**Kick-off: benchtop semi-automatic wafer prober**

Small chip makers and university labs still test finished wafers die by die, moving each one by hand under a microscope. They need a prober that does the stepping. The operator lays a wafer on, aligns it and sets the die pitch. The machine then brings every die under fixed needles, which are wired to a separate tester, and inks the failures. We plan for 150 machines a year at a factory cost of at most $15,000.

**Work**
- 100 mm wafers, and 75 mm ones still in use, loaded by hand with the probe card and microscope left in place.
- Probing field at least 130 x 130 mm. Dies placed within 0.02 mm, smallest step 0.005 mm.
- Two dies a second at 2 mm pitch, test time apart.
- Corrects a wafer laid on up to 5° askew either way.
- Needles press with up to 20 N in all.
- A stop or a power cut must leave the wafer held.

**Fits to**
- Probe card holder: flange 251 mm across and 9 mm thick, body through a 247.7 mm opening, needles 35 to 45 mm below the flange's seat, 50 N with inkers. Needle height is set by hand over at least 8 mm.
- Stereo microscope pod: 76.2 mm across, 27 mm high, 15 N. Focus travel at least 30 mm.
- Wafer's back wired to the tester by force and sense leads, insulated from the frame, bias up to 50 V.
- 110 V mains, 6 A at most; air at 2.8 bar; vacuum 0.5 bar below atmosphere; three 24 V inkers.

**Place**
- Bench room in use 830 mm wide, 800 deep and 480 high, without microscope, cords and hoses.
- At most 110 kg, moved by hoist.
- Room at 18 to 28 °C.
- Electronics reached without lifting off a cover, but only with a tool.

Processes and suppliers are open.

**Design reasoning**

**What has to stay still**

The needles touch pads a tenth of a millimetre wide, so the path from needle to wafer matters most. I let the needles stand and move the wafer. Moving the card would drag the tester's leads along at every step. The path runs from card holder to platen, posts, base, stage and chuck, and no cover may lie in it.

The loads are small: 20 N from the needles, 50 N on the platen, 15 N of microscope. At the rim of a 100 mm wafer the needles make 20 N x 50 mm = 1 Nm of tilt.

**Getting a wafer in**

The wafer sits under a platen and a microscope that must not be disturbed. A hinged platen would have to find its place again after every wafer. So the chuck drives out.

Straight to the front would push the base's front edge out by about 127 mm, and the wrist rest with it. The depth would grow from 714 to 841 mm, over the 800 mm limit. I send it right instead. X gets 146 mm for probing and 127 mm more for loading, and the platen's front right corner is cut away.

The console has the same problem. Keypad and display take some 195 mm of depth. Ahead of a 620 mm base with a 74 mm wrist rest that makes 889 mm. They go over the right third of the base, above the power supply.

**Stepping**

Two crossed axes run on size 15 miniature guides. Two blocks span 94 mm, so X needs 273 + 94 = 367 mm of rail and gets 386 mm. Y needs 240 mm and gets 260 mm.

Ground ball screws with encoders would be the obvious drive, but they cost far more. They can also be pushed out of place when the current fails. I take Tr12x2 screws and steppers. A 200-step motor at quarter steps moves 2 / 800 = 0.0025 mm. The room's warmth costs little: steel outgrows silicon by about 9 millionths per kelvin, so 5 K over 100 mm costs 0.0045 mm. The screw's own warmth can cost more. Each kelvin above the base shifts the chuck by up to 12 millionths x 300 mm = 0.0036 mm, so the screws must be calibrated warm, and how warm they run is to be measured.

Backlash is taken up by a second bronze nut, pushed away by a spring of 2.4 N/mm compressed by 10 mm, which gives 24 N.

A slip coupling set to 0.15 Nm limits the push. At 30% efficiency that is 2π x 0.15 x 0.3 / 0.002 = 141 N. After a slip the axis must be homed again.

At the loading place there is room for the chuck's tower only with Y at the front. A lane sensor, together with Y's front sensor, therefore bars the loading stroke anywhere else.

**Lifting and turning the wafer**

The chuck rides on a 25 mm hardened spindle in a preloaded ball bush 40 mm long. A lift screw directly below would add at least the motor's 25 mm and the 10 mm stroke. That raises the machine from 434 to 469 mm and uses up nearly all the height. I put the screw 46 mm behind the spindle instead. At the lift's peak of 240 N the offset makes 11 Nm, which a crossed roller bearing good for 40 Nm passes to the long bush. The bush's own rating for that moment has yet to be had from its maker. A 6 mm pin only stops the bracket from turning.

For alignment, a 44:1 worm turns the chuck 7.5° each way. A quarter step is 360 / (800 x 44) = 0.01°, or 0.009 mm at the wafer's rim. A light spring keeps the wheel on one flank.

Three hollow jack screws under the Z housing set the chuck parallel to the travel. Otherwise the errors of all the milled parts would add up at the wafer.

The chuck is gold-plated brass on a machinable ceramic disc. Two coaxial leads end on separate tags on its metal. Its outermost vacuum groove lies at 33 mm radius, so a 75 mm wafer covers it too. The vacuum valve is open without current, and the stage's screws and worm lock themselves, so a power cut leaves the wafer held as long as the vacuum supply lasts. A cut can stop the vacuum pump too, and the hoses alone hold next to nothing. So a 1 litre tank comes with the machine and goes into the supply hose, under the bench, with a non-return valve between it and the pump. It can take in 0.25 litre of air before its 0.5 bar of vacuum has fallen by half.

**Setting the needles' height**

Cards differ by 10 mm in depth. If the chuck took that up, its stroke would have to double. I move the platen: three posts, which can't rock, each with an M10x0.75 screw, tied together by three equal toothed belts. One knob gives 0.75 mm a turn, and its 15 divisions read 0.05 mm each. The two left screws can be turned alone to level the platen. The sleeves bear on lands only 6 mm long, so they allow that tilt.

**The microscope**

A cast column behind the platen carries an arm. The focus mount pivots 147 mm behind the optical axis, and a stop screw 29 mm behind the pivot sets it upright. It takes 15 x 147 / 29 = 76 N from the microscope, plus the share of the mount's own weight. Rack and pinion give 20 mm each way. Friction washers, tightened by the right knob, must hold 15 N x 6.8 mm = 0.1 Nm and the slide's own weight besides; a trial with the microscope has to show that they do.

**What to make it from**

The base is grey iron, sand cast. In aluminium it would save nearly 30 kg of an estimated 47 kg. But the stage's push of 141 N would then shake a machine of 66 kg instead of 95 kg on its rubber feet, and the brief allows the weight. Its pads stand proud of the floor, so little besides pads and rim is milled. Platen and column are sand cast in A356, with 2° of draft; the platen is hollow below, the column behind.

The stage's carriages, housings and brackets are milled from 6061, because 150 a year doesn't pay for patterns of that many small parts. Flat pieces are laser cut. Cover, console and lid are polyurethane, cast in moulds, and have 5 mm walls. Steel injection moulds of this size would weigh heavily on so few machines.

Guides, motors, bearings, ball bushes, valves, filter-regulator, transformer, switches and hinges are bought.

**Order of assembly**

Feet, X rails and X drive go on the base, then the X carriage, the Y axis and the Z unit, which is built aside. Insulator and chuck follow, and the chuck is set parallel under a dial gauge while everything is open. Then come valves and power supply, posts and column, the finished console on its hinge, and the cover. The platen goes on with its belts tightened and is levelled to the chuck. Arm and focus mount come last.

**Check against the brief**

- Cost: not costed, so the $15,000 isn't shown; parts, castings and labour at 150 a year must be priced before release. Plain screws without encoders and cast resin shells serve it.
- Size in use: met, 749 x 714 mm, and 434 mm high with the focus fully up (447 mm while the lid swings).
- Mass: met, 95 kg. Four tapped holes in the base's side walls take M8 eye bolts for the hoist. Pulled sideways each carries 70 kg, so even two are enough, but a spreader must keep the slings upright.
- Wafers of 75 and 100 mm, loaded with card and microscope in place: met. The platen still overhangs the wafer by about 10 mm on two sides, so its underside is relieved there.
- Field: met, 146 x 146 mm. Smallest step: 0.0025 mm on command; how truly the stage follows is to be tested.
- Placing within 0.02 mm: to be tested; it rests on the screws' pitch, their warmth and a calibration.
- Two dies a second: to be tested. A 2 mm step takes 40 ms, a 0.5 mm drop 33 ms and the rise 87 ms, which leaves 340 ms for ramps and settling.
- Skew: met, 7.5° each way.
- Needle force: met by the lift, which is rated at 120 N and has 20 N of needles and 18 N of weight to carry. How far the stage yields under 20 N is to be tested.
- Wafer held at a stop or power cut: met while the vacuum supply itself lasts. No vacuum switch warns of its loss. After a cut that stops the vacuum pump too, the wafer hangs on the tank and its non-return valve; how long they hold is to be tested. How long they must hold is a question to the buyer, and the tank's size follows from the answer and that test.
- Holder and needle height: met, 11 mm of travel. Needles only 35 mm deep need the platen nearly at the bottom, where the raised wafer reaches them with 2 mm to spare. Microscope pod and focus travel: met, 40 mm; whether the friction washers hold the microscope is to be tested.
- Bias: to be tested, with the insulation. The chuck is bare, so I allow 60 V DC and no more.
- Mains: met. At full load the 300 VA transformer and the 1 A lamp outlet draw about 3.7 A. Inkers, air and vacuum: connections met, the vacuum's hold on the wafer to be tested.
- 18 to 28 °C: the heat sink's temperature is to be tested.
- Service: met for power supply and control boards. The two small junction boards on the stage hold no electronics, only plugs: the 9 wires that enter one leave it as 5 + 2 + 2, and the 14 of the other as 5 + 5 + 2 + 2. They lie deep in the well, where a plug is awkward to reach. One screw of the driver board sits just under the cover's edge and needs a short screwdriver. A spanner frees the console, which swings 79° and then needs about 205 mm of free bench at its right.

One danger I don't accept: the stage's well is open, and the lift can push with 240 N at its peak, so hands must stay out while it moves. A clear guard must close off the well and the loading place, with a door whose switch cuts the motors' current but not the valves', or the wafer couldn't be released; each loading then costs opening a door. A second switch must do the same when the card holder is lifted out, as a hand then reaches the chuck through the platen. This need is missed. Still to be worked out are panes that let the platen travel its 11 mm and the console swing, the door's place, and a relay for the four motors' supplies alone, as the present one cuts the valves' current too.

Weak spots I accept: to grease the stage, arm, platen and cover must come off. The cover's top may sink about 2 mm under a 50 N hand, an estimate still to be tested.

To the buyer: the model that follows doesn't yet have the guard with its two switches. I won't release the prober without it. The vacuum tank with its valve isn't in the model either, as it comes loose with each machine.

design.py (build123d, millimetres) builds the pieces and their assembly, and ends with product, the parts list, where each made piece names the folder of its shop programs. Its other words: bodies: what moves as one, the first standing still; joins: how the copies of a body hold; joints: a tree, each at 0 in the pose drawn; stops: copies that meet at the end of a range; couples: gears, screws, belts and cables; springs: their two ends; cables: drawn only; order: each copy with the way it comes from, and how far; show: about six seconds of the product at work; in_place: wound, tied or threaded where it sits; yearly: how many are made in a year; spec: the ratings, loads, sizes and flows of such a product; turn: leaves its place by turning; drives: what moves each axis; tools: tool points with their payload; unit: two parts of one bought reducer or screw; harnesses: wires and cables with their ends, holds and runs, cut to length. Part 1 of 8:

FILE: design.py
"""Benchtop semi-automatic stepping wafer prober. Origin on the floor, under the cover's front left corner."""

from functools import cache
from math import acos, atan2, cos, degrees, dist, pi, radians, sin, tan

from build123d import *


def grid(us, vs):
    return [(u, v) for u in us for v in vs]


def polar(radius, *angles, about=(0, 0)):
    return [(about[0] + radius * cos(radians(a)), about[1] + radius * sin(radians(a))) for a in angles]


def slope(angle):
    return tan(radians(angle))


CLEAR = {2.5: 2.9, 3: 3.4, 4: 4.5, 5: 5.5, 6: 6.6, 8: 9}
COUNTERBORE = {2.5: 5, 3: 6, 4: 8, 5: 10, 6: 11, 8: 15}
PITCH = {2.5: 0.45, 3: 0.5, 4: 0.7, 5: 0.8, 6: 1, 8: 1.25}
PRESS, SNUG, IRON_FIT, RUN, JOURNAL = 0.04, 0.02, 0.01, 0.04, 0.008  # on the diameter; a bearing's journal is m5
BUSH_RUN, PANEL_PLAY = 0.06, 0.3  # pressing a bush in takes half of its play
DRAFT, CAST_R, CENTRE_HOLE = 2, 3, 1.5
EDGE_BREAK, RIM_BREAK = 0.3, 0.5  # on cut edges that a hand meets, and on the base's rim
CLIP, CLIP_GROOVE = (6, 12, 0.7), 0.75  # DIN 6799 6: groove, outside, thickness
SMALL_BEARING, THETA_BEARING = (8, 12.5, 22, 7), (20, 26, 36, 8)  # 608 and a crossed roller ring: bore, inner ring, outside, width
BEARING_LIP, THETA_LIP = 18, 31

# Base
BASE_X, BASE_Y = (1, 739), (1, 621)
FOOT_H, FLOOR, BASE_TOP, BASE_TAPER, BASE_RIM = 6, 16, 44, 8, 19
FEET = grid((60, 680), (60, 562))
LIFTING_HOLES, LIFTING_THREAD = grid((88, 588), (19,)), (8, 18)  # in both side walls, for DIN 580 M8 eye bolts (collar 20, eye 36, 70 kg each sideways) under a spreader
LIFTING_FACES, LIFTING_SEAT_D, LIFTING_BOSS = (8, 732), 28, (30, 22, 33)  # the bosses' reach, width and top
RIB_TOP, RIB_W, RIB_END, PAD_TOP = 24, 8, 15, 20
FRONT_RIBS, MIDDLE_RIBS, REAR_RIBS, RIGHT_RIBS = (190, 320), (130, 270, 410), (100, 320, 468), (98, 406)
GLIDE_RIBS, GLIDE_T = (206, 256), 3  # they carry the sheet that the X loop slides on
GLIDE_SHEET, GLIDE_NOTCH = (120, 446, 176, 314), (242, 268)
GLIDE_SCREWS = grid(MIDDLE_RIBS[:1], (222, 256)) + grid(MIDDLE_RIBS[1:], (308,))
EARTH_BOLTS, SEAT_R = [(664, 118), (492, 567)], 5  # for the mains and for the chuck's jacks
LOCK_AT, LOCK_BLOCK_W, LOCK_BLOCK_Z = (502, 602), 20, (46, 63)  # the console's quarter-turn lock
LATCH_THREAD, LOCK_SEAT_D, LOCK_SEAT, LOCK_LEDGE, LOCK_TURN = (16, 1.5), 26, 34, 52, 90
LOCK_NECK, LOCK_HEAD, LOCK_PLAY, LOCK_FLANGE, LOCK_LUG = 6, (14, 4, 3), 0.6, 5, (5.5, 30, 3)  # the T-head's sizes; the stop lug's reach, angle and height
LOCK_NOTCH = (40, 8)  # width and wall of the spanner's notch

# Cover
WALL, DEPTH, EDGE_R = 5, 622, 2.5
COVER_BOTTOM, COVER_TOP = 35, 161
LIP_W, LIP_H = 2.5, 7
FRONT_LEAN, LEFT_LEAN, COVER_REAR_LEAN = 11.5, 1, 13
SEAM = [(455, -10), (455, 27), (505, 146), (505, 431), (420, 431), (420, 640)]
SEAM_GAP = 2.5
OPENING, OPENING_R = [(68, 99), (557, 99), (300, 366), (68, 366)], 63
POST_HOLE = 31
FINGER_ROOM, SEAM_WALL_Z, COVER_RIB_Z = 25, 134, 140  # the room under the opening's edge; a wall along the seam, and ribs, stiffen the top
COVER_PILLARS, COVER_PILLAR_Z, COVER_BOSS = [(492, 290), (470, 406), *grid(REAR_RIBS[:2], (514,))], (28, 138), 18  # they stand where the stage doesn't run
CROSS_RIB_Y = COVER_PILLARS[1][1]
COVER_RIBS = [[(0, CROSS_RIB_Y), (SEAM[2][0], CROSS_RIB_Y)], [(492, 231), (REAR_RIBS[1], CROSS_RIB_Y)], [COVER_PILLARS[0], (463, 261)],
              *[grid((x,), (CROSS_RIB_Y, DEPTH)) for x in REAR_RIBS[:2]]]
COVER_SCREWS, COVER_SCREW_Z = (50, 210, 370), 38.5
COVER_SLOT = (4.6, 3.6)  # the screws' slots take up the scatter of the cover's shrinkage
FRONT = Pos(0, LIP_W, COVER_BOTTOM + LIP_H) * Rot(90 - FRONT_LEAN, 0, 0)
COVER_REAR = Pos(0, DEPTH - LIP_W, COVER_BOTTOM + LIP_H) * Rot(COVER_REAR_LEAN - 90, 0, 0)  # its y points down the wall
CHUCK_JACKS, CHUCK_JACK_D, CHUCK_JACK_L = grid((376, 402), (-92,)), 12, 18  # triaxial, in the rear wall
ASSET_PLATE, RATING_PLATE, SERVICE_PLATE = (91, 97, 157, 28), (82, 59, 98, 23), (74, 22, 39, 20)  # middle and size on the front wall

# Console
DECK, HUMP_TOP, TOWER_TOP = 165, 223, 231
KNUCKLE_R, LEAF_T, RIGHT_LEAN, REAR_LEAN = 2.5, 1.5, 4.5, 6
CONSOLE_RIGHT = BASE_X[1] + (KNUCKLE_R + WALL) / cos(radians(RIGHT_LEAN))
HUMP_LEFT, HUMP_FRONT, TOWER_LEFT, TOWER_REAR = 441, 438, 545, 412.5
KEYPAD_Z, KEYPAD_TILT, DISPLAY_Y, DISPLAY_LEAN = 114.5, 13, 195, 12
KEYPAD_Y = LIP_W + (KEYPAD_Z - COVER_BOTTOM - LIP_H) * slope(FRONT_LEAN)
RECESS_LEFT, RECESS_RIGHT, RECESS_SKEW = 457, 726, 24
KEYPAD = Pos(0, KEYPAD_Y, KEYPAD_Z) * Rot(KEYPAD_TILT, 0, 0)
DISPLAY = Pos(0, DISPLAY_Y, KEYPAD_Z + (DISPLAY_Y - KEYPAD_Y) * slope(KEYPAD_TILT)) * Rot(90 - DISPLAY_LEAN, 0, 0)
SIDE = Pos(CONSOLE_RIGHT, 0, BASE_TOP) * Rot(0, 0, 90) * Rot(90 - RIGHT_LEAN, 0, 0)
REAR = Pos(0, DEPTH - LIP_W, BASE_TOP) * Rot(90 + REAR_LEAN, 0, 0)  # its z points into the console
SHEET, BOARD = 1.5, 1.6
KEYPAD_PLATE = [(477, 9), (720, 9), (720, 163), (545, 163)]
KEYPAD_CUT = [(507, 21), (708, 21), (708, 151), (558, 151)]
KEYPAD_STUDS = [(495, 17), (713, 16), (713, 156), (552, 156)]
KEY_PITCH, KEY_W, STOP_KEY_W, KEY_TRAVEL, KEY_DROP, KEY_SOCKET = 20.5, 17.5, 27, 2.5, 12, 8.5
KEY_STEM, KEY_RIB, KEY_CRUSH = 4, 1, 0.2
KEY_COLUMN = [(612, 34 + k * KEY_PITCH) for k in range(6)]
STOP_KEY = KEY_COLUMN[3]
KEYS = [*(p for p in KEY_COLUMN if p != STOP_KEY), (527, 34), (555, 34), (555, 75), (555, 116), *polar(27, 0, 90, 180, 270, about=(666, 84))]
KEY_BOARD = [(512, 24), (705, 24), (705, 148), (590, 148), (545, 126), (545, 62), (522, 48)]
KEY_BOARD_HOLES = [(582, 34), (694, 34), (694, 138), (584, 130), (541, 40), (636, 62)]
WINDOW, WINDOW_T, WINDOW_LAP = (558, 721, 2, 76), 2, 14
DISPLAY_BOARD, DISPLAY_HOLES, DISPLAY_DROP = (558, 716, 6, 64), grid((565, 710), (12, 58)), 15
DISPLAY_SWITCH = (686, 22)
MAIN_BOARD, MAIN_DROP = (258, 572, 12, 164), 20
MAIN_HOLES = grid((266, 415, 564), (30, 156))
REAR_CUT, REAR_PANEL = (450, 700, 20, 102), (436, 714, 11, 111)
REAR_SCREWS = grid((443, 707), (19, 103))
VENT_CUT, VENT_PLATE = (575, 708, 134, 166), (561, 722, 128, 172)
VENT_SCREWS = grid((568, 715), (136, 164))
SELECTOR, INLET, OUTLET, RELAY, FUSE, POWER_SWITCH, BARRIER = (488, 72), (542, 80), (528, 40), (578, 42), (612, 82), (472, 33), (648, 62)
LAMP_FUSE = (617, 33)
INLET_CUT, INLET_SCREWS, INLET_FLANGE, OUTLET_CUT = (28, 20), grid((-20, 20), (0,)), 3, (26, 26)  # IEC 60320 C14 and NEMA 5-15R
RELAY_SCREWS, BARRIER_SCREWS, SOCKET_SCREWS = grid((-22, 22), (0,)), grid((0,), (-34, 34)), grid((-27, 27), (0,))
BARRIER_WAYS, BARRIER_ROWS, BARRIER_H, GUARD_T = range(-25, 26, 10), (-5.5, 5.5), 13, 2
PANEL_EARTHS, KEYPAD_EARTH, VENT_EARTH, PARAMETER_EARTH = [(576, 93), (680, 88)], (680, 156), (693, 147), (701, 368)
RING_TAG, EARTH_NUT_H, LOCK_WASHER_T = 0.8, 3.2, 0.5
WASHER_T, WIDE_WASHER_T, WRIST_NUT_H = 0.5, 1.2, 4.7  # washers spread the nuts' load on the resin
INTERFACE_POST = (64, 88)  # backs the board beside its plug
LUGS, LUG_L = {  # the height of each part's back, and its 4.8 tabs
    "Mains inlet": (-42, {"L": (8, -3), "N": (0, 5), "E": (-8, -3)}),
    "Lamp outlet": (-34, {"L": (7, 4), "N": (4, -6), "E": (-7, -2)}),
    "Selector switch": (-38, {"common": (-7, 7), "110": (8, 7), "220": (8, -5)}),
    **dict.fromkeys(("Fuse holder", "Lamp fuse holder"), (-36, {"in": (0, -4), "out": (0, 4)})),
    "Power switch": (-17, {"in": (9, 0), "out": (-9, 0)}),
    "Lamp relay": (46, {"common": (0, 10), "make": (-10, 0), "coil": (10, -4), "return": (10, -11)}),
}, 7
TESTER_SOCKET, INTERFACE_BOARD, INTERFACE_HOLES = (610, 150), [(-32, 16.5), (32, 16.5), (32, 50), (72, 50), (72, 112), (-32, 112)], grid((-27, 27), (22,))
WRIST_X, WRIST_W, SHELF_TOP, SHELF_FRONT, FLANGE_BOTTOM = 657, 138, 116, -60, 80
SHELF_T, SHELF_BEND, SHELF_R = 5, 7, 20
WRIST_BOLTS, PAD_SCREWS = grid((WRIST_X - 41, WRIST_X + 41), (53,)), grid((WRIST_X - 47, WRIST_X + 47), (-24,))
PAD_AT, PAD_SIZE = (643, -26.5), (174, 94)
PAD_ROWS = [(0, 16, 15, 10), (6, 7, 8, 7), (15, 0, 3.5, 3), (22, 5, 6.5, 8), (28, 15, 14, 16), (31, 30, 27, 15)]  # height, inset of corners and of sides, corner radius
LID_X, LID_Y, LID_Z = (544, 727), (204, 420), (237, 263)
PANEL_X, PANEL_FRONT = (546, 726), 212
PANEL_CUT = (562, 708, 230, 396)
PANEL_SCREWS = grid((556, 715), (226, 386))
THUMBWHEELS, THUMBWHEEL_CUT, DECADES = grid((600, 668), (292, 330, 368)), (48, 28), (-16.5, -5.5, 5.5, 16.5)
PANEL_SWITCHES, TOGGLE_PINS = grid(range(585, 690, 20), (248,)), grid((-4.7, 0, 4.7), (0,))
WHEEL_BOARD, WHEEL_BOARD_HOLES, WHEEL_DROP = (565, 702, 240, 420), grid((570, 697), (266, 387)), 25
CLINCH = {3: (4.2, 6.3, 1.5), 4: (5.4, 7.9, 2)}  # self-clinching nuts: shank, body, height
CONSOLE_HINGE, CONSOLE_SWING = (400, 17, 4, (-165, -55, 55, 165)), 79  # length, leaf, screw, holes
LID_HINGE, LID_SWING, LID_RELIEF = (150, 14, 3, (-55, 0, 55)), 106, 22  # the open lid's top edge rests on the console
CONSOLE_PIN = Pos(BASE_X[1], 317, BASE_TOP)
LID_PIN = Pos(sum(LID_X) / 2, TOWER_REAR, LID_Z[0]) * Rot(0, 0, 90)
CONSOLE_LEAF, LID_LEAF = CONSOLE_PIN * Rot(0, 90 - RIGHT_LEAN, 0), LID_PIN * Rot(0, 90, 0)
CHAIN_FOOT, CHAIN_HEAD, CHAIN_LUG_Z = (549, 54), (524, 25), 56
EYE_T, EYE_REACH, EYE_AXIS, EYE_CRANK = 2, 15, 4.6, Pos(6, 0, 0) * Rot(0, -50, 0)  # the eyes are cranked into the line of the taut chain
CHAIN_D = 4.8  # over its sleeve; it is 231 long from eye to eye
CHAIN_SLACK = [(564, 49, 67), (559, 40, 66), (553, 37, 52), (549, 33, 30), *[(*at, FLOOR + 4) for at in ((534, 27), (509, 26), (484, 26), (475, 35), (484, 44), (501, 44))], (517, 42, 24)]
INTERLOCK, INTERLOCK_SCREWS = (568, 30), grid((0,), (-7, 7))
MAGNET_AT = (INTERLOCK[0], 18)
SPARES_BOX, SPARES_SIZE = (655, 49), (112, 48, 30)

# Platen, posts and lift
BORE_AT, RING_BORE, RING_SEAT, RING_D, RING_SKIRT = (202, 231), 247.7, 251, 254.5, 252
PLATEN_BOTTOM, WING_BOTTOM, PLATEN_BOSS, PLATEN_SKIN, PLATEN_TOP = 234, 241, 254, 257, 266
PLATEN = [(7, 50), (294, 50), (380, 198), (526, 198), (526, 413), (7, 413)]
PLATEN_RIM, WING_X, RING_STEP = 7, 400, 252
POSTS, POST_D, POST_BOSS, POST_TOP = [(40, 106), (40, 356), (495, 231)], 25.4, 42, 234
POST_FOOT, POST_SOCKET, POST_FOOT_SCREWS = (62, 16), (40, 50), polar(25, 60, 180, 300)  # diameter and height of flange and socket
POST_FOOT_FLAT = 20.5  # the Y loop passes it
POST_NUT_D, POST_NUT_Z, POST_BUSH_D = 14, (215, 231), 30
POST_SPIGOT, PILLAR_SEAT = (20, 8), 2  # each post stands in a bore of the base, each sleeve's pillars in seats of the platen
BUSH_LAND, BUSH_RELIEF = 6, 26  # a short land lets the platen tilt as it is levelled
CAP_D, CAP_T, CAP_SCREWS = 52, 5, polar(21, 45, 135, 225, 315)
CAP_SEAT, SKIRT_ROOM = CAP_D + 4, RING_SKIRT + 0.4
SLEEVE_D, SLEEVE_BOTTOM, PILLAR_D, PULLEY_Z, LIFT_BEARING_Z = 57, 212, 7, 240, 255.5
LIFT_STOP_Z, LIFT_STOP_R, STOP_SCREW, STOP_DOG = 220, 9.5, (8, 16), (5.5, 4)  # a set screw's dog runs in a slot of each post
SLOT_FLOOR, LEVELLING = LIFT_STOP_R - 0.5, 1  # the left slots are longer at each end, so that the knob's own post stops it
LIFT_THREAD, LIFT_PITCH, LIFT_TIP, LIFT_RANGE = 10, 0.75, 211, (-5, 6)
PULLEY_D, PULLEY_H, BELT_W, BELT_T = 14.8, 14, 4, 0.7  # 24 teeth of 2 mm pitch
PULLEY_RIM, PULLEY_SCREW_Z, TRACKS, TRACK_W = 19, 6.8, (0.5, 8.9), 4.2
LONG_SPAN = 258  # two equal belts pass behind the bore by way of a jack pulley
JACK = polar(LONG_SPAN, degrees(atan2(POSTS[2][1] - POSTS[1][1], POSTS[2][0] - POSTS[1][0]) + acos(dist(*POSTS[1:]) / 2 / LONG_SPAN)), about=POSTS[1])[0]
SIDE_SPAN, TENSIONER_ANGLE = dist(*POSTS[:2]), 45  # a third belt of that length joins the left posts, round a tensioner
TENSIONER = polar(2 * LONG_SPAN * (LONG_SPAN - SIDE_SPAN) / (2 * LONG_SPAN - SIDE_SPAN * (1 + sin(radians(TENSIONER_ANGLE)))), TENSIONER_ANGLE, about=POSTS[0])[0]
IDLERS, IDLER_BOSS, TAKE_UP = [JACK, TENSIONER], 18, 2  # both shift so far every way, which takes up 1.5 of each belt's length
JACK_D, JACK_L, JACK_FLANGE, JACK_SCREW, JACK_WASHER_T = 10, 14.2, (14, 2), 4, 1.6
DIAL_Z, SCALE_D, SCALE_Z, DIAL_DIVISIONS, TICK = 268, 48, 280, 15, (1, 0.15)  # a tick's cutter and depth
KNOB_D, KNOB_Z, KNOB_TOP, KNURL_TOP, KNOB_BORE_TOP = 36, 302, 322, 316, 317
DIAL_SCREW_Z, KNOB_SCREW_Z = DIAL_Z + 4, KNOB_Z + 7
LEVELLING_TOP, KNOB_SCREW_TOP, LEVELLING_SOCKET = PLATEN_TOP - 0.3, KNOB_TOP - 7, (4, 4.1, 5.5)  # hexagon, its hole and the hole's depth
LIFT_BEARING_TOP, LEVELLING_NUT, FINE_PITCH = LIFT_BEARING_Z + SMALL_BEARING[3], (12, 3.2), 0.75
INDEX_ANGLE, INDEX_R = 155, 33
CLAMP_R, CLAMP_ANGLES, STUD_ANGLE = 135.5, (30, 150, 270), 330
CLAMP_TOE, CLAMP_HEEL, RING_PROUD = 13, 4.5, 0.2  # the ring stands proud, so that each clamp bears on heel and toe
CLAMP_RISE = RING_PROUD / (CLAMP_R + CLAMP_HEEL - RING_D / 2 + EDGE_BREAK)
HOLDER_T, HOLDER_PROUD = 9, 0.2  # the probe card holder's flange stands above the ring, and so takes the clamps' toes
HOLDER_TOP = PLATEN_TOP + RING_PROUD + HOLDER_PROUD
CLAMP_SCREW, SCOPE_SCREW = (3, 7, 8, 6), (5, 8, 12, 8)  # thread and its length, head and its height
WEAR_PLATE, WEAR_T, WEAR_CUT_BACK, SIDE_PLATE = (50, 19), 0.8, 11, (57, 31)
LEFT_PLATES, RIGHT_PLATES, WEAR_HOLES = [(32, 63), (32, 403.5)], [(281, 63), (281, 403.5)], [(-17, 0), (9, 0)]

# Column and focus mount
COLUMN_FOOT, ARM_BOTTOM, ARM_TOP = 28, 351, 384
COLUMN_REAR, COLUMN_FRONT, ARM_HALF, NOSE_Y, NOSE_HALF = 568, 502, 73.5, 395, 29
COLUMN_HEEL = 583
COLUMN_BACK = Pos(0, COLUMN_HEEL, COVER_TOP) * Rot(90 + degrees(atan2(COLUMN_HEEL - COLUMN_REAR, ARM_BOTTOM - COVER_TOP)), 0, 0)  # its z points into the column
COLUMN_SCREWS, COLUMN_WALL, COLUMN_END = grid((-28, 28), (527, 557)), 12, 18
COLUMN_DOWELS, COLUMN_SEAT = grid((-42, 42), (568,)), (86, 20, 517)  # width, height and floor of the screws' seats
COLUMN_BACK_SCREWS = [(-68, 24), (68, 24), (-65, 174), (65, 174)]
PIVOT, TANG_W = (378, 367.5), 29
TANG_TAIL, TAIL_ROOF, UPRIGHT_SCREW = (416, 363), 378, (0, 407)  # the tail's end and underside; its screw bears on the arm and sets the microscope upright
FOCUS_W, MOUNT_Y, MOUNT_Z, SLIDE_FRONT, SLIDE_Z = 64, (337, 360), (330, 400), 310, (327, 414)
SCOPE_BORE, SCOPE_D, SCOPE_H = 76.2, 88, 27  # takes a 3 inch stereo microscope pod
SCOPE_PADS = (93, 22, 5)  # across both, their width and corner radius
PINION_AT, PINION_MODULE, PINION_TEETH, FOCUS_TRAVEL = (323, 374), 0.8, 17, 20
RACK_Y = PINION_AT[0] + PINION_MODULE * PINION_TEETH / 2
RACK_SCREWS, RACK_SCREW_SEAT, FOCUS_STOP = grid((0,), (-15, 15)), MOUNT_Y[0] + 8.8, (12, 353)
DOVETAIL_W, DOVETAIL_H, DOVETAIL_PLAY, RACK_W, RACK_GAPS, SLIDE_RELIEF = 34, 5, 0.04, 10, 19, 29
GIB_T, GIB_SCREWS, GIB_SEAT = 2.5, grid((MOUNT_Y[0] - 2.8,), (346, 365, 384)), 20.3  # the gib takes up the dovetail's play; the screws' tips stand in it
TENSION_THREAD, TENSION_TIP, TENSION_SCREW_Z = 5, (6, 6), 8.5  # the shaft's right end: length of the thread, diameter and length of the plain tip
FOCUS_SHAFT, FOCUS_BORE, KNOB_GRIP, PINION_W, PINION_BACKLASH = 8, 16, 9.5, 9, 0.06
MOUNT_STEP, MOUNT_SLOPES = MOUNT_Y[0] + 11, [(ARM_BOTTOM, -4), (ARM_TOP + 5, 2)]  # where the mount's back ends, and how far it runs out
SLEEVE_REACH, FOCUS_KNOB = (32, 7), (50, 15)  # left and right; diameter and width

# Inker box and air set
INKER_X, INKER_Y, INKER_TOP, INKER_LEAN = (282, 414), (548, 590), 220, 10
INKER_FACE = Pos(0, INKER_Y[0], COVER_TOP) * Rot(90 - INKER_LEAN, 0, 0)
INKER_JACKS = [(u, v) for v in (16, 37) for u in range(306, 400, 28)]  # each pair stands side by side
INKER_LEAD, INKER_PLUGS = (264, 478), grid((190,), (495, 488))  # where the two red leads lie on the cover
INKER_SCREWS = grid((289, 407), (574,))
MANIFOLD_X, MANIFOLD_Y, MANIFOLD_TOP = (110, 126), (520, 576), (200, 215)
MANIFOLD_SCREWS, MANIFOLD_PORTS = grid((118,), (526, 571)), grid((118,), (542, 560))
AIR_Z, VACUUM_Z = 200, 178
G18 = (9.73, 0.907)  # G1/8: diameter and pitch
VALVES, VALVE_SCREWS, VALVE_PORT_Z, VALVE_H = [(365, 545), (425, 545)], grid((-17, 17), (0,)), 14, 52
HOSE_REAR, THROTTLE = 596, 0.2  # the orifice passes 1.3 l/min, which frees a wafer and doesn't throw it

# XY stage
CHUCK_AT, PROBE_TRAVEL, LOAD_TRAVEL = (228, 240), 146, 127
X_ENDS = (BORE_AT[0] - PROBE_TRAVEL / 2, BORE_AT[0] + PROBE_TRAVEL / 2 + LOAD_TRAVEL)
Y_ENDS = (BORE_AT[1] - PROBE_TRAVEL / 2, BORE_AT[1] + PROBE_TRAVEL / 2)
RAIL_W, RAIL_H, GUIDE_H, RAIL_PITCH, BLOCK_L, BLOCK_W, BLOCK_HOLES = 15, 10, 16, 40, 42, 32, grid((-10, 10), (-12.5, 12.5))  # size 15 miniature guide
BLOCK_THREAD, X_BLOCK_GRIP, Y_BLOCK_GRIP = 4, 8.8, 6.8  # the screws end 0.8 short of the floor
X_RAILS, X_RAIL_L, X_RAIL_Z, X_BLOCKS, X_MIDDLE = (154, 354), 386, 28, (-26, 26), sum(X_ENDS) / 2
Y_RAILS, Y_RAIL_L, Y_RAIL_Z, Y_BLOCKS = (-32, 32), 260, 72, (-3, 49)
Y_MIDDLE = BORE_AT[1] + sum(Y_BLOCKS) / 2
X_RAIL_HOLES, Y_RAIL_HOLES = tuple(RAIL_PITCH * (k - 4) for k in range(9)), tuple(RAIL_PITCH * (k - 2.5) for k in range(6))
DATUM_H = 2.5  # the shoulders that the front and left rails and their blocks bear on
CARRIAGE_HALF, CHANNEL_HALF, X_CARRIAGE_Y, X_CARRIAGE_Z = 50, 24, (116, 411), (X_RAIL_Z + GUIDE_H, 56)
TAIL_NOTCH = (-29, 128)  # the X carriage's corner passes round the tail block
Y_CARRIAGE_Y, Y_CARRIAGE_Z = (-28, 100), (Y_RAIL_Z + GUIDE_H, 98)
SCREW_Z, SCREW_D, SCREW_LEAD, AXIS_H = 72, 12, 2, 16  # Tr12x2
X_SCREW_Y, X_MOTOR_FACE, Y_MOTOR_FACE, Y_NUT = 98, 490, 420, 26
X_REACH, Y_REACH = 405, 283  # from the motor's face to the tail bearing
X_MOTOR_L, Y_MOTOR_L, MOTOR_HALF, MOTOR_PLATE = 76, 64, 28.5, 8
X_DRIVE = Location(Plane((X_MOTOR_FACE, X_SCREW_Y, SCREW_Z), (0, 1, 0), (1, 0, 0)))
Y_DRIVE = Location(Plane((CHUCK_AT[0], Y_MOTOR_FACE, SCREW_Z), (-1, 0, 0), (0, 1, 0)))
HOUSING_L, HOUSING_EARS, RETAINER_SCREWS = 64, grid((-22, 22), (-17,)), grid((-11, 11), (-11, 11))
MOTOR_SCREWS, STAGE_PILOT = grid((-23.57, 23.57), (-23.57, 23.57)), 38.15  # NEMA 23
HOUSING_DOWELS, EAR_TOP = [(11, -40), (-11, -17)], -8
BEARING_NIP = 0.3  # the thrust bearings stand proud, so that the retainer clamps them
TAIL_Z, TAIL_FLOAT, TAIL_SCREWS = (-7.5, 3.5), 0.5, grid((-19, 19), (-2,))
SCREW_END, LOCK_THREAD, SCREW_COLLAR, SCREW_ROOT = -24, (-47, -38), 4, 9.4
NUT_D, NUT_NECK, NUT_FLANGE, NUT_BRACKET_T, WIPER = 18, 17.5, 24, 16, (16, 2)
NUT_Z, PRELOAD_NUT_Z, DOG_W, DOG_L, NUT_DIMPLE = (-16, 13), (-32, -18), 6, 6, 7.5
NUT_SPRING = {"wire": 1.6, "outer": 22.5, "active_coils": 3, "free_length": 30, "fitted_length": 20}  # 24 N against backlash
X_NUT_SCREWS, Y_NUT_SCREWS = grid((-14, 14), (126,)), grid((-9, 9), (Y_NUT,))
COUPLING_Z, COUPLING_SCREWS, MOTOR_SHAFT, DAMPER = -35, (4.5, 20.5), 6.35, (58, 9)
SHAFT_FLAT, FLAT_W, WIPER_LIP, WIPER_SQUEEZE = 2.7, 6, (14.5, 1), 0.6
WIPER_DEPTH, RETAINER_T = WIPER[1] + WIPER_LIP[1], 3
BUFFER, X_BUFFER_T, Y_BUFFER_T = (14, 24), 4, 6  # rings round each screw's ends, which its nuts press 4 to 5.5 past the travel
X_SENSORS, X_SENSOR_Z = [(X_ENDS[0] - 22, 131), (X_ENDS[1] + 22, 131)], 25  # they see the nut brackets 2 before the buffers
Y_SENSORS = grid((-19.5,), (Y_ENDS[0] + Y_NUT - 7, Y_ENDS[1] + Y_NUT + 10))  # the front one is on while the chuck is in line with the loading place
SENSOR_ROOM = (18, 20)  # free of metal round a sensor's head
LEAD_HOLES, LEAD_HOLE_D = grid((Y_MIDDLE - RAIL_PITCH, Y_MIDDLE + RAIL_PITCH), (63,)), 13  # they pass through these on their leads
SENSOR_HOLES, SENSOR_H, SENSOR_GAP = grid((8, 16), (0,)), 8, 1  # each sensor looks upward
LANE_X = 308  # from here on the carriage covers the lane sensor, and the tower only has room at the front of the cover's opening
LANE_SENSOR = Pos(LANE_X + CARRIAGE_HALF, 391, X_CARRIAGE_Z[0] - SENSOR_GAP - SENSOR_H)
X_STAGE, STAGE = Pos(CHUCK_AT[0], 0, 0), Pos(*CHUCK_AT, 0)
X_SENSOR_SEATS = [Pos(*at, X_SENSOR_Z) * Rot(0, 0, turn) for at, turn in zip(X_SENSORS, (0, 180))]
Y_SENSOR_SEATS = [Pos(*at, X_CARRIAGE_Z[1]) * Rot(0, 0, turn) for at, turn in zip(Y_SENSORS, (90, -90))]

# Tie mounts. The X loop lies flat between the rails, the Y loop stands at the left of the carriages
TIES_ALONG_X = {"x loop": (228, 282), "bay 1": (228, 326), "bay 2": (345, 326), "bay 3": (450, 326), "front 1": (165, 72), "front 2": (290, 72), "front 3": (420, 62),
                "hoses": (300, 590), "rear": (448, 584), "chuck hose": (425, 432), "lane tie": (440, 391)}
TIES_ALONG_Y = {"stage": (500, 368), "coax": (482, 470), "aisle 1": (528, 80), "aisle 2": (528, 172), "aisle 3": (535, 300), "aisle 4": (535, 365), "interlock": (588, 79),
                "sink 1": (697, 470), "sink 2": (697, 526), **{f"rim {k + 1}": (708, y) for k, y in enumerate(range(121, 546, 106))}}
BASE_TIES = [*TIES_ALONG_X.values(), *TIES_ALONG_Y.values()]
X_LOOP_TIE, Y_LOOP_TIES, CHUCK_TIE, TIE_MOUNT_H = (-10, 186), grid((232, 310), (50,)), (-36, 6), 6
HOUSING_TIES = {"loop top": (-1, 52, 126), "left": (-1, 18, 126), "left low": (-1, 44, 106), "right": (1, 28, 118)}  # side of the Z housing, and place on it
LEDGE, LEDGE_BEDS = (5, 305, 64), (335, 385)  # width, start and floor of the rebate in which the Y motor's cable passes the loop
PANEL_TIE, WALL_TIES, COVER_TIE = (690, 34), [(60, 55), *grid((150, *range(230, 561, 110)), (85,))], (sum(INKER_X) / 2, -66)
ROOF_TIES = grid((696,), (445, 545))

# Junction boards, at which the travelling loom parts from motors and sensors: outline and holes
Y_JUNCTION_BOARD, Z_JUNCTION_BOARD, JUNCTION_LIFT = ((-33, 33, -4, 15), grid((-27, 27), (0,))), ((-48, 48, -6, 10), grid((-44, 44), (0,))), 5
Y_JUNCTION_Z, Z_JUNCTION_Y = 66, 95

# Z and theta unit, about the chuck's axis
Z_RANGE, THETA_RANGE, THETA_STOP, Z_LEAD = (-2, 8), 7.5, 9, 1
CHUCK_D, CHUCK_Z, CHUCK_GROOVES, CHUCK_SCREWS = 114.3, (205, 211), (8, 16, 24, 33), polar(39.7, 122, 302)  # takes wafers to 100 mm
CHUCK_GROOVE, CHUCK_PORT = (1, 0.25), 1.5
CHUCK_TAGS, TAG_T, TAG_THREAD = [Rot(0, 0, a) * Pos(50.5, 0, CHUCK_Z[0]) * Rot(180, 0, -90) for a in (110, 135)], 0.5, 4.4  # force and sense, each on the chuck's own metal
INSULATOR_D, INSULATOR_Z, INSULATOR_SEAT, INSULATOR_SCREWS, INSULATOR_DOWELS = 90, 196, 199.5, polar(17, 20, 140, 260), polar(17, 80, 320)
PORT_R, PORT_ANGLE, PORT_Z, PORT_THREAD = 28, 200, 200.5, 10
SPINDLE_D, SPINDLE_SHOULDER, SPINDLE_FLANGE, SPINDLE_CAP = 25, 129, (44, 191), (24, 2)
Z_HOUSING_HALF, Z_HOUSING_Y, Z_HOUSING_Z = 48, (-13, 76), (Y_CARRIAGE_Z[1] + 1, COVER_TOP - WALL - FINGER_ROOM)  # only the tower stands higher than a finger under the cover
TOWER_D, Z_TOWER_TOP, TOWER_STEPS, Z_SHOULDER_Y, RIGHT_LEG_END = 56, 188, [(80, 140), (70, 150)], (8.5, 61), 40
TOWER_LABEL_Z, TOWER_LABEL_ARC, LABEL_T = (152, 168), (165, 125), 0.2  # the arc's start and span
BRACKET_ROOM, MOTOR_ROOM = (34, 123), (24.5, 143)  # half width and roof
GUIDE_D, GUIDE_L, MOTOR_PILOT = 6, 32, 22.1  # the pilot of NEMA 11 and 17
SPINDLE_BUSH, GUIDE_BUSH, BUSH_LIP = (SPINDLE_D, 37, 40), (GUIDE_D, 10, 12), 33  # stroke ball bushes: bore, outside, length
BALL_PRELOAD, SPINDLE_SEAT, GUIDE_SEAT = 0.004, SPINDLE_BUSH[1] + RUN, GUIDE_BUSH[1] + 0.2  # both are bonded, as a press would change their preload
Z_JACKS, Z_JACK_D, Z_JACK_SEAT, Z_JACK_NUT = [(-41, -3), (41, -3), (-41, 69)], 8, 116, (11, 2.5)  # three hollow screws set the chuck parallel to the travel
Z_JACK_FOOT, Z_JACK_HEAD, Z_JACK_TOP = (6.8, Y_CARRIAGE_Z[1] - 1), (11, 9, 121), 125  # foot: diameter and seat; head: diameter, flats and underside
Z_SCREW_AT, GUIDE_PIN, GUIDE_BOSS, Z_SENSOR = (0, 46), (31, 54), 15, (-9, 80)  # the pin only keeps the bracket from turning
Z_MOTOR_SCREWS, Z_MOTOR_FACE, Z_SCREW_L = grid((-15.5, 15.5), (-15.5, 15.5)), 108, 18  # NEMA 17; it rides on the lift bracket
LIFT_Z, LIFT_BOSS_TOP, LIFT_REAR = (101, 111), 114, 71
Z_FLAG = LIFT_Z[0] + SENSOR_H + 0.5  # the flag clears its sensor even when the bracket lies on the carriage
Z_NUT, Z_NUT_SEAT, Z_NUT_SCREWS = (10, 20, 3, 10), 93, polar(7.5, 90, 270, about=Z_SCREW_AT)  # body, flange, its thickness, and length; in the Y carriage
WORM_MODULE, WHEEL_TEETH, WORM_PITCH_D, WORM_Z, THETA_FACE, THETA_PLATE = 1, 44, 14, 118, 24, 5
WHEEL_W, WHEEL_HUB, WHEEL_BACKLASH, WORM_L, WORM_HUB = 6, 28, 0.1, 14, (11, 19)
VANE_ANGLE, VANE_Z, VANE_HOLES, STOP_PIN_R = 215, WORM_Z + WHEEL_W / 2, polar(17.5, -30, 30), 28
VANE_FINGER, THETA_SENSOR_R = (50, 7), 44.5  # reach and half angle; it lets the sensor stand 9 clear of wheel, stop pin and spring
VANE = Rot(0, 0, VANE_ANGLE) * Pos(0, 0, VANE_Z)
WHEEL_SCREW = Rot(0, 0, VANE_ANGLE) * Pos(0, 0, SPINDLE_SHOULDER - 3.8) * Rot(0, 90, 0)
THETA_SENSOR = Pos(*polar(THETA_SENSOR_R, VANE_ANGLE + VANE_FINGER[1])[0], VANE_Z - SENSOR_GAP - SENSOR_H) * Rot(0, 0, 180)
THETA_RETAINER, THETA_RETAINER_SCREWS = (37, 40), grid((-14.5, 14.5), (-16, 16))
THETA_NIP = 0.2  # the crossed roller ring stands proud of the bracket, so that the retainer clamps it
THETA_SPRING = {"wire": 0.6, "outer": 5, "active_coils": 20, "free_length": 21, "fitted_length": 31}  # 8 N keeps the wheel on one flank
SPRING_POST_D, HOOK_H = 5, 4
WHEEL_POST = tuple((VANE * Pos(*VANE_HOLES[0])).position)[:2]
FIXED_POST = (WHEEL_POST[0], WHEEL_POST[1] - THETA_SPRING["fitted_length"] - SPRING_POST_D)
WORM_Y = -(WORM_MODULE * WHEEL_TEETH + WORM_PITCH_D) / 2
THETA_SCREWS = [(-11.5, -11.5), (11.5, 11.5)]  # NEMA 11

# Power supply
TRANSFORMER_AT, CORE, COIL = (624, 196), (146, 66, 108), (96, 118, 64)
WARNING_PLATE = (124, 50)
CORE_BOLTS, CORE_FEET, CORE_BRACKET = grid((-65, 65), (16, 101)), grid((-65, 65), (-51, 51)), (16, 2)  # the brackets' width and thickness
SUPPLY_BOARD, SUPPLY_HOLES = (548, 692, 268, 400), grid((555, 685), (275, 393))
DRIVER_BOARD, DRIVER_HOLES = (490, 655.5, 412, 556), grid((497, 622), (424, 549))
BOARD_LIFT, PLATE_LIFT, SHIELD_LIFT, DECK_T, SHIELD_T = 12, 70, 15, 2, 3
CAPACITORS, CAPACITOR_PINS = [(580, 298), (622, 298)], grid((0,), (-5, 5))
SINK_X, SINK_Y, SINK_TOP, SINK_SCREWS = (656, 688), (413, 555), 92, grid((673,), (442, 526))
SINK_BACK, SINK_FIN, SINK_PITCH, SINK_BOSS = 8, 2, 14, 11
DRIVER_CHIPS, CHIP, CHIP_HOLES = tuple(sum(SINK_Y) / 2 + 34 * (k - 1.5) for k in range(4)), (31, 4.8, 20), grid((-12.2, 12.2), (17,))  # ZIP-23
CHIP_LEADS = [(-2.45 - 4.5 * (k % 2), 1.27 * (k - 11)) for k in range(23)]
LOGIC_REGULATOR, *RECTIFIERS = grid((428, 462, 500), (84,))  # their screws in the heat sink
WINDING_FUSES, FUSE_BLOCK = grid((622,), (288, 312)), (44, 13, 11)  # on the regulator plate
PLATE_TIES = {"plate": ((566, 300), 0), "plate rear": ((640, 386), 90)}  # place and turn
PACKAGE, RECTIFIER_LEADS, REGULATOR_LEADS = (20, 4.6), (12.5, 2.5, -5, -12.5), (-5.45, 0, 5.45)  # GBJ and TO-3P

# The boards' connectors: place on the board, turn, and the nets of their pins
KEY_LINES = "ROW0 ROW1 ROW2 ROW3 COL0 COL1 COL2 COL3 STOP GND"
DISPLAY_LINES = "+5V +5V GND SERIAL GND SHIFT GND LOAD LAMP0 LAMP1 LAMP2 LAMP3 LAMP4 LAMP5 LAMP6 LAMP7 LAMP8 LAMP9 SELECT0 SELECT1"
WHEEL_LINES = "+5V +5V SEL0 SEL1 SEL2 SEL3 BCD0 BCD1 BCD2 BCD3 BCD4 BCD5 BCD6 BCD7 GND GND"
TESTER_LINES = "+5V +5V GND START ROW_END WAFER_END READY GND DONE FAIL1 FAIL2 FAIL3 GND GND GND GND"
DRIVE_LINES = "GND X_STEP X_DIR GND Y_STEP Y_DIR Z_STEP Z_DIR T_STEP T_DIR ENABLE RELEASE BLOW INK1 INK2 INK3 GND X_LEFT X_RIGHT Y_FRONT Y_REAR Z_HOME T_HOME EDGE X_LANE GND"
SOCKETS = {
    "Main board": {"J1": ((266, 52), 90, KEY_LINES), "J2": ((292, 22), 0, DISPLAY_LINES), "J3": ((332, 130), 0, WHEEL_LINES), "J4": ((516, 108), 0, TESTER_LINES),
                   "J5": ((480, 50), 0, DRIVE_LINES), "J6": ((564, 52), 90, "+5V GND GND HOLD -"), "J7": ((564, 80), 90, "+5V RELAY")},
    "Key board": {"J1": ((697, 112), 90, KEY_LINES)},
    "Display board": {"J1": ((640, 12.5), 0, DISPLAY_LINES)},
    "Thumbwheel board": {"J1": ((634, 332), 90, WHEEL_LINES)},
    "Interface board": {"J1": ((50, 88), 90, TESTER_LINES)},
    "Supply board": {"J1": ((608, 392), 0, "RAW24 GND RAW9 GND"), "J2": ((580, 392), 0, "+24V GND"), "J3": ((664, 392), 0, "+5V GND GND HOLD -"),
                     "J4": ((555, 374), 90, "GUARD24 COIL"), "J5": ((638, 392), 0, "REG_IN GND +5V")},
    "Driver board": {"J1": ((580, 420), 0, "+24V GND"), "J2": ((566, 480), 90, DRIVE_LINES),
                     "J3": ((603, 438), 90, "XA1 XA2 X24 XB1 XB2 SENSE24 S_X_LEFT - SENSE24 S_X_RIGHT SENSE24 S_X_LANE"),
                     "J4": ((603, 527), 90, "YA1 YA2 YB1 YB2 ZA1 ZA2 ZB1 ZB2 TA1 TA2 TB1 TB2 Y24 Z24 T24 SENSE24 S_Y_FRONT SENSE24 S_Y_REAR SENSE24 S_Z_HOME SENSE24 S_T_HOME -"),
                     "J5": ((496, 500), 90, "COILS24 VALVE1 COILS24 VALVE2"),
                     "J6": ((496, 526), 90, "COILS24 INKER1 COILS24 INKER2 COILS24 INKER3 SENSE24 S_EDGE")},
    "Y junction board": {"J1": ((-9, 9), 0, "YA1 YA2 YB1 YB2 Y24 SENSE24 S_Y_FRONT SENSE24 S_Y_REAR"), "J2": ((14, 9), 0, "YA1 YA2 YB1 YB2 Y24"),
                         "J3": ((27.5, 9), 0, "SENSE24 S_Y_FRONT"), "J4": ((-27.5, 9), 0, "SENSE24 S_Y_REAR -")},
    "Z junction board": {"J1": ((-28, 2), 0, "ZA1 ZA2 ZB1 ZB2 Z24 TA1 TA2 TB1 TB2 T24 SENSE24 S_Z_HOME SENSE24 S_T_HOME"), "J2": ((3, 2), 0, "ZA1 ZA2 ZB1 ZB2 Z24"),
                         "J3": ((20, 2), 0, "TA1 TA2 TB1 TB2 T24 -"), "J4": ((34, 2), 0, "SENSE24 S_Z_HOME"), "J5": ((-11.5, 2), 0, "SENSE24 S_T_HOME -")},
}
TESTER_PINS = [(3.96 * (k - 4.5), v) for v in (19.5, 24.5) for k in range(10)]


# Features. Points are (x, y) along z, (y, z) along x and (x, z) along y.

def across(axis, at):
    return {"z": Plane.XY.offset(at), "x": Plane.YZ.offset(at), "y": Plane.XZ.offset(-at)}[axis]


def pull(sketch, start, end, axis="z", mode=Mode.ADD, frame=Location()):
    """Extrudes a sketch from start to end along an axis of the frame."""
    plane = Plane(frame * across(axis, start).location)
    extrude(plane.from_local_coords(sketch), end - start, dir=plane.z_dir * (-1 if axis == "y" else 1), mode=mode)


def prism(points, start, end, axis="z", mode=Mode.ADD, frame=Location(), r=0):
    with BuildSketch() as outline:
        Polygon(*points, align=None)
        if r:
            fillet(outline.vertices(), r)
    pull(outline.sketch, start, end, axis, mode, frame)


def corners(u0, u1, v0, v1):
    return [(u0, v0), (u1, v0), (u1, v1), (u0, v1)]


def around(at, w, h):
    return at[0] - w / 2, at[0] + w / 2, at[1] - h / 2, at[1] + h / 2


def slab(x0, x1, y0, y1, z0, z1, mode=Mode.ADD, frame=Location(), r=0):
    prism(corners(x0, x1, y0, y1), z0, z1, "z", mode, frame, r)


def pocket(*sizes, frame=Location(), r=0):
    slab(*sizes, Mode.SUBTRACT, frame, r)


def rods(points, d, start, end, axis="z", mode=Mode.ADD, frame=Location()):
    with BuildSketch() as circles:
        with Locations(*points):
            Circle(d / 2)
    pull(circles.sketch, start, end, axis, mode, frame)


def bores(points, d, start, end, axis="z", frame=Location()):
    rods(points, d, start, end, axis, Mode.SUBTRACT, frame)


def counterbores(points, d, top, seat, bottom, axis="z"):
    bores(points, COUNTERBORE[d], top, seat, axis)
    bores(points, CLEAR[d], seat, bottom, axis)


def countersinks(points, d, depth, frame):
    with Locations(*[frame * Pos(*p) for p in points]):
        CounterSinkHole(CLEAR[d] / 2, 1.12 * d, depth, 90)


def hexagon(flats, start, end, mode=Mode.ADD):
    prism(polar(flats / 2 / cos(pi / 6), *range(0, 360, 60)), start, end, mode=mode)


def turned(profile, mode=Mode.ADD, at=(0, 0)):
    """Revolves a profile of (diameter, z) about an upright axis."""
    with BuildSketch(Plane.XZ) as half:
        Polygon(*[(d / 2, z) for d, z in profile], align=None)
    revolve(Pos(*at) * half.sketch, Axis((*at, 0), (0, 0, 1)), mode=mode)


def centre_hole(end, way):
    """For the tailstock, in the face at z = end, which looks that way."""
    turned([(0, end), (2 * CENTRE_HOLE * slope(30), end), (0, end - way * CENTRE_HOLE)], Mode.SUBTRACT)


def tapered(sizes, start, end, by, r, mode=Mode.ADD):
    """A block whose sides draw in by so much from start to end."""
    with BuildSketch(Plane.XY.offset(start)) as level:
        Polygon(*corners(*sizes), align=None)
        if r:
            fillet(level.vertices(), r)
    face = level.sketch.face()
    extrude(face if end > start else -face, abs(end - start), taper=degrees(atan2(by, abs(end - start))), mode=mode)


def cast_pad(sizes, floor, top, r=4):
    """A pad or rib of that size at its foot, with draft and a fillet."""
    with BuildPart() as pad:
        slab(*inset(sizes, -2 * CAST_R), floor - 1, floor)
        tapered(sizes, floor, top, (top - floor) * slope(DRAFT), r)
        fillet(pad.faces().filter_by(Axis.Z).sort_by(Axis.Z)[1].inner_wires()[0].edges(), CAST_R)
    return pad.part


def cast_bosses(points, d, floor, top):
    """Round bosses of that size at their foot, with draft and a fillet; they may hang down."""
    under = floor + (1 if top < floor else -1)
    with BuildSketch(Plane.XZ) as half:
        Polygon((0, under), (d / 2 + CAST_R + 1, under), (d / 2 + CAST_R + 1, floor), (d / 2, floor), (d / 2 - abs(top - floor) * slope(DRAFT), top), (0, top), align=None)
        fillet(half.vertices().sort_by_distance((d / 2, floor))[0], CAST_R)
    with BuildPart() as boss:
        revolve(half.sketch, Axis.Z)
    return [Pos(*at) * boss.part for at in points]


def inset(sizes, by):
    return sizes[0] + by, sizes[1] - by, sizes[2] + by, sizes[3] - by


def shifted(points, *offsets):
    return [(u + du, v + dv) for du, dv in offsets for u, v in points]


def seen_from_above(points, *frames):
    return [tuple((frame * Pos(*at)).position)[:2] for frame in frames for at in points]


def flipped(points):
    return [(u, -v) for u, v in points]


def gear_outline(module, teeth, backlash):
    """Involute teeth of 20 degrees, one of them on +x."""
    pitch = module * teeth / 2
    base, root, tip = pitch * cos(radians(20)), pitch - 1.25 * module, pitch + module
    involute = lambda r: tan(acos(base / r)) - acos(base / r)
    half = lambda r: degrees((pi * module / 2 - backlash) / (2 * pitch) + involute(pitch) - involute(max(r, base)))
    radii = (max(root, base), pitch, tip)
    with BuildSketch() as outline:
        with BuildLine():
            for a in (k * 360 / teeth for k in range(teeth)):
                rise, fall = ([polar(r, a + side * half(r))[0] for r in radii] for side in (-1, 1))
                feet = polar(root, a - half(root), a + half(root), a + 360 / teeth - half(root))
                ThreePointArc(*rise)
                Line(rise[2], fall[2])
                ThreePointArc(*fall)
                Line(feet[1], feet[2])
                if root < base:
                    Line(feet[0], rise[0])
                    Line(feet[1], fall[0])
        make_face()
    return outline.sketch


ORIGIN = [(0, 0)]
UP, DOWN, LEFT, RIGHT, AHEAD, BEHIND = (0, 0, 1), (0, 0, -1), (-1, 0, 0), (1, 0, 0), (0, -1, 0), (0, 1, 0)
OVER = Rot(180, 0, 0)

# Standard parts

@cache
def make_screw(standard, d, length):
    """Origin under the head, shank toward -z; a countersunk or set screw has its top at the origin."""
    shank = [(0, -length), (0.77 * d, -length), (d, 0.12 * d - length)]
    if standard == "ISO4028":
        shank = [(0, -length), (STOP_DOG[0], -length), (STOP_DOG[0], STOP_DOG[1] - length), (d, STOP_DOG[1] - length)]
    if standard == "ISO4762":
        w, h = {2.5: 4.5, 3: 5.5, 4: 7, 5: 8.5, 6: 10, 8: 13}[d], d
        head = [(d, 0), (w, 0), (w, 0.9 * h), (0.9 * w, h)]
    elif standard == "ISO7380":
        w, h = 1.9 * d, 0.55 * d
        head = [(d, 0), (w, 0), (w, 0.15 * h), (0.9 * w, 0.42 * h), (0.7 * w, 0.78 * h), (0.45 * w, h)]
    elif standard in ("ISO7045", "TAPPING"):
        w, h = {2.5: (5, 2.1), 2.9: (5.5, 2.4), 3: (5.6, 2.4), 3.9: (7.4, 3.2), 4: (8, 3.1)}[d]
        head = [(d, 0), (w, 0), (w, 0.45 * h), (0.85 * w, 0.8 * h), (0.6 * w, h)]
    elif standard == "ISO10642":
        h, head = 0, [(d, -0.62 * d), (2.24 * d, 0)]
    else:
        h, head = 0, [(d, 0)]
    with BuildPart() as screw:
        turned([*shank, *head, (0, h)])
        if standard in ("ISO7045", "TAPPING"):
            pocket(*around((0, 0), d, 0.22 * d), 0.4 * h, h)
            pocket(*around((0, 0), 0.22 * d, d), 0.4 * h, h)
        else:
            hexagon({"ISO4762": 0.8, "ISO4026": 0.5, "ISO4028": 0.5}.get(standard, 0.63) * d, h - (0.55 if standard == "ISO4762" else 0.35) * d, h, Mode.SUBTRACT)
    return screw.part


@cache
def make_hex(d, flats, height):
    """A nut, or a spacer tapped right through."""
    with BuildPart() as nut:
        hexagon(flats, 0, height)
        bores(ORIGIN, d, 0, height)
    return nut.part


def make_nylon_nut(d, flats, height, top):
    with BuildPart() as nut:
        add(make_hex(d, flats, height))
        turned([(d, height), (0.94 * flats, height), (0.8 * flats, top), (d, top)])
    return nut.part


@cache
def make_ring(bore, outside, height):
    """A washer, bearing ring, stud or coil spring."""
    with BuildPart() as ring:
        turned(corners(bore, outside, 0, height))
    return ring.part


def make_toothed_washer(bore, outside):
    with BuildPart() as washer:
        turned(corners(bore, outside, 0, LOCK_WASHER_T))
        with BuildSketch():
            with PolarLocations(outside / 2, 8):
                Rectangle(outside / 4, outside / 8)
        extrude(amount=LOCK_WASHER_T, mode=Mode.SUBTRACT)
    return washer.part


@cache
def make_dowel(d, length):
    with BuildPart() as dowel:
        rods(ORIGIN, d, 0, length)
        chamfer(dowel.edges().filter_by(GeomType.CIRCLE), d / 10)
    return dowel.part


def make_e_clip(groove, outside, t):
    with BuildPart() as clip:
        turned(corners(groove, outside, 0, t))
        pocket(0, outside, -0.44 * groove, 0.44 * groove, 0, t)
    return clip.part


def make_spring(spring):
    return make_ring(spring["outer"] - 2 * spring["wire"], spring["outer"], spring["fitted_length"])


@cache
def make_tie_mount(screwed=True):
    """The bundle lies along x."""
    with BuildPart() as mount:
        slab(-8, 8, -5, 5, 0, TIE_MOUNT_H, r=2)
        pocket(-2.5, 2.5, -5, 5, 2.5, TIE_MOUNT_H - 1.5)
        if screwed:
            counterbores(ORIGIN, 3, TIE_MOUNT_H, 1.5, 0)
    return mount.part


def make_bush(bore, seat, length):
    """A plain bush that is pressed into its seat."""
    with BuildPart() as bush:
        turned(corners(bore, seat + PRESS, 0, length))
        chamfer(bush.edges().filter_by(GeomType.CIRCLE), 0.4)
    return bush.part


@cache
def make_clinch_nut(d):
    shank, body, height = CLINCH[d]
    with BuildPart() as nut:
        turned([(d, -0.9), (shank, -0.9), (shank, 0), (body, 0), (body, height), (d, height)])
    return nut.part


def make_inner_ring(bearing):
    return make_ring(bearing[0], bearing[1], bearing[3])


def make_outer_ring(bearing):
    return make_ring(bearing[1] + 0.1, bearing[2], bearing[3])


def make_board(outline, holes, pins=(), drill=1.3):
    with BuildPart() as board:
        prism(outline, 0, BOARD, r=2)
        bores(holes, 3.2, 0, BOARD)
        if pins:
            bores(pins, drill, 0, BOARD)
    return board.part


def make_junction_board(sizes, holes):
    return make_board(corners(*sizes), holes)


def make_hinge_leaf(hinge, moving, lean=0):
    """Half of a piano hinge along y. The fixed leaf lies toward -x and has the pin; the moving one stands up."""
    length, width, screw, holes = hinge
    frame = Rot(0, 90 - lean, 0) if moving else Location()
    z0, z1 = (KNUCKLE_R - LEAF_T, KNUCKLE_R) if moving else (-KNUCKLE_R, LEAF_T - KNUCKLE_R)
    step = length / 15
    with BuildPart() as leaf:
        slab(-width, 0, -length / 2, length / 2, z0, z1, frame=frame)
        rods(ORIGIN, 2 * KNUCKLE_R, -length / 2, length / 2, "y")
        for y in (k * step - length / 2 for k in range(not moving, 15, 2)):
            bores(ORIGIN, 2 * KNUCKLE_R + 0.4, y - 0.1, y + step + 0.1, "y")
        rods(ORIGIN, 2.1 if moving else 2, -length / 2, length / 2, "y", Mode.SUBTRACT if moving else Mode.ADD)
        bores(leaf_holes(hinge, moving), CLINCH[screw][0] if moving else CLEAR[screw], z0, z1, frame=frame)
    return leaf.part


def leaf_holes(hinge, moving):
    return [(5 - hinge[1], y + 10 * moving) for y in hinge[3]]
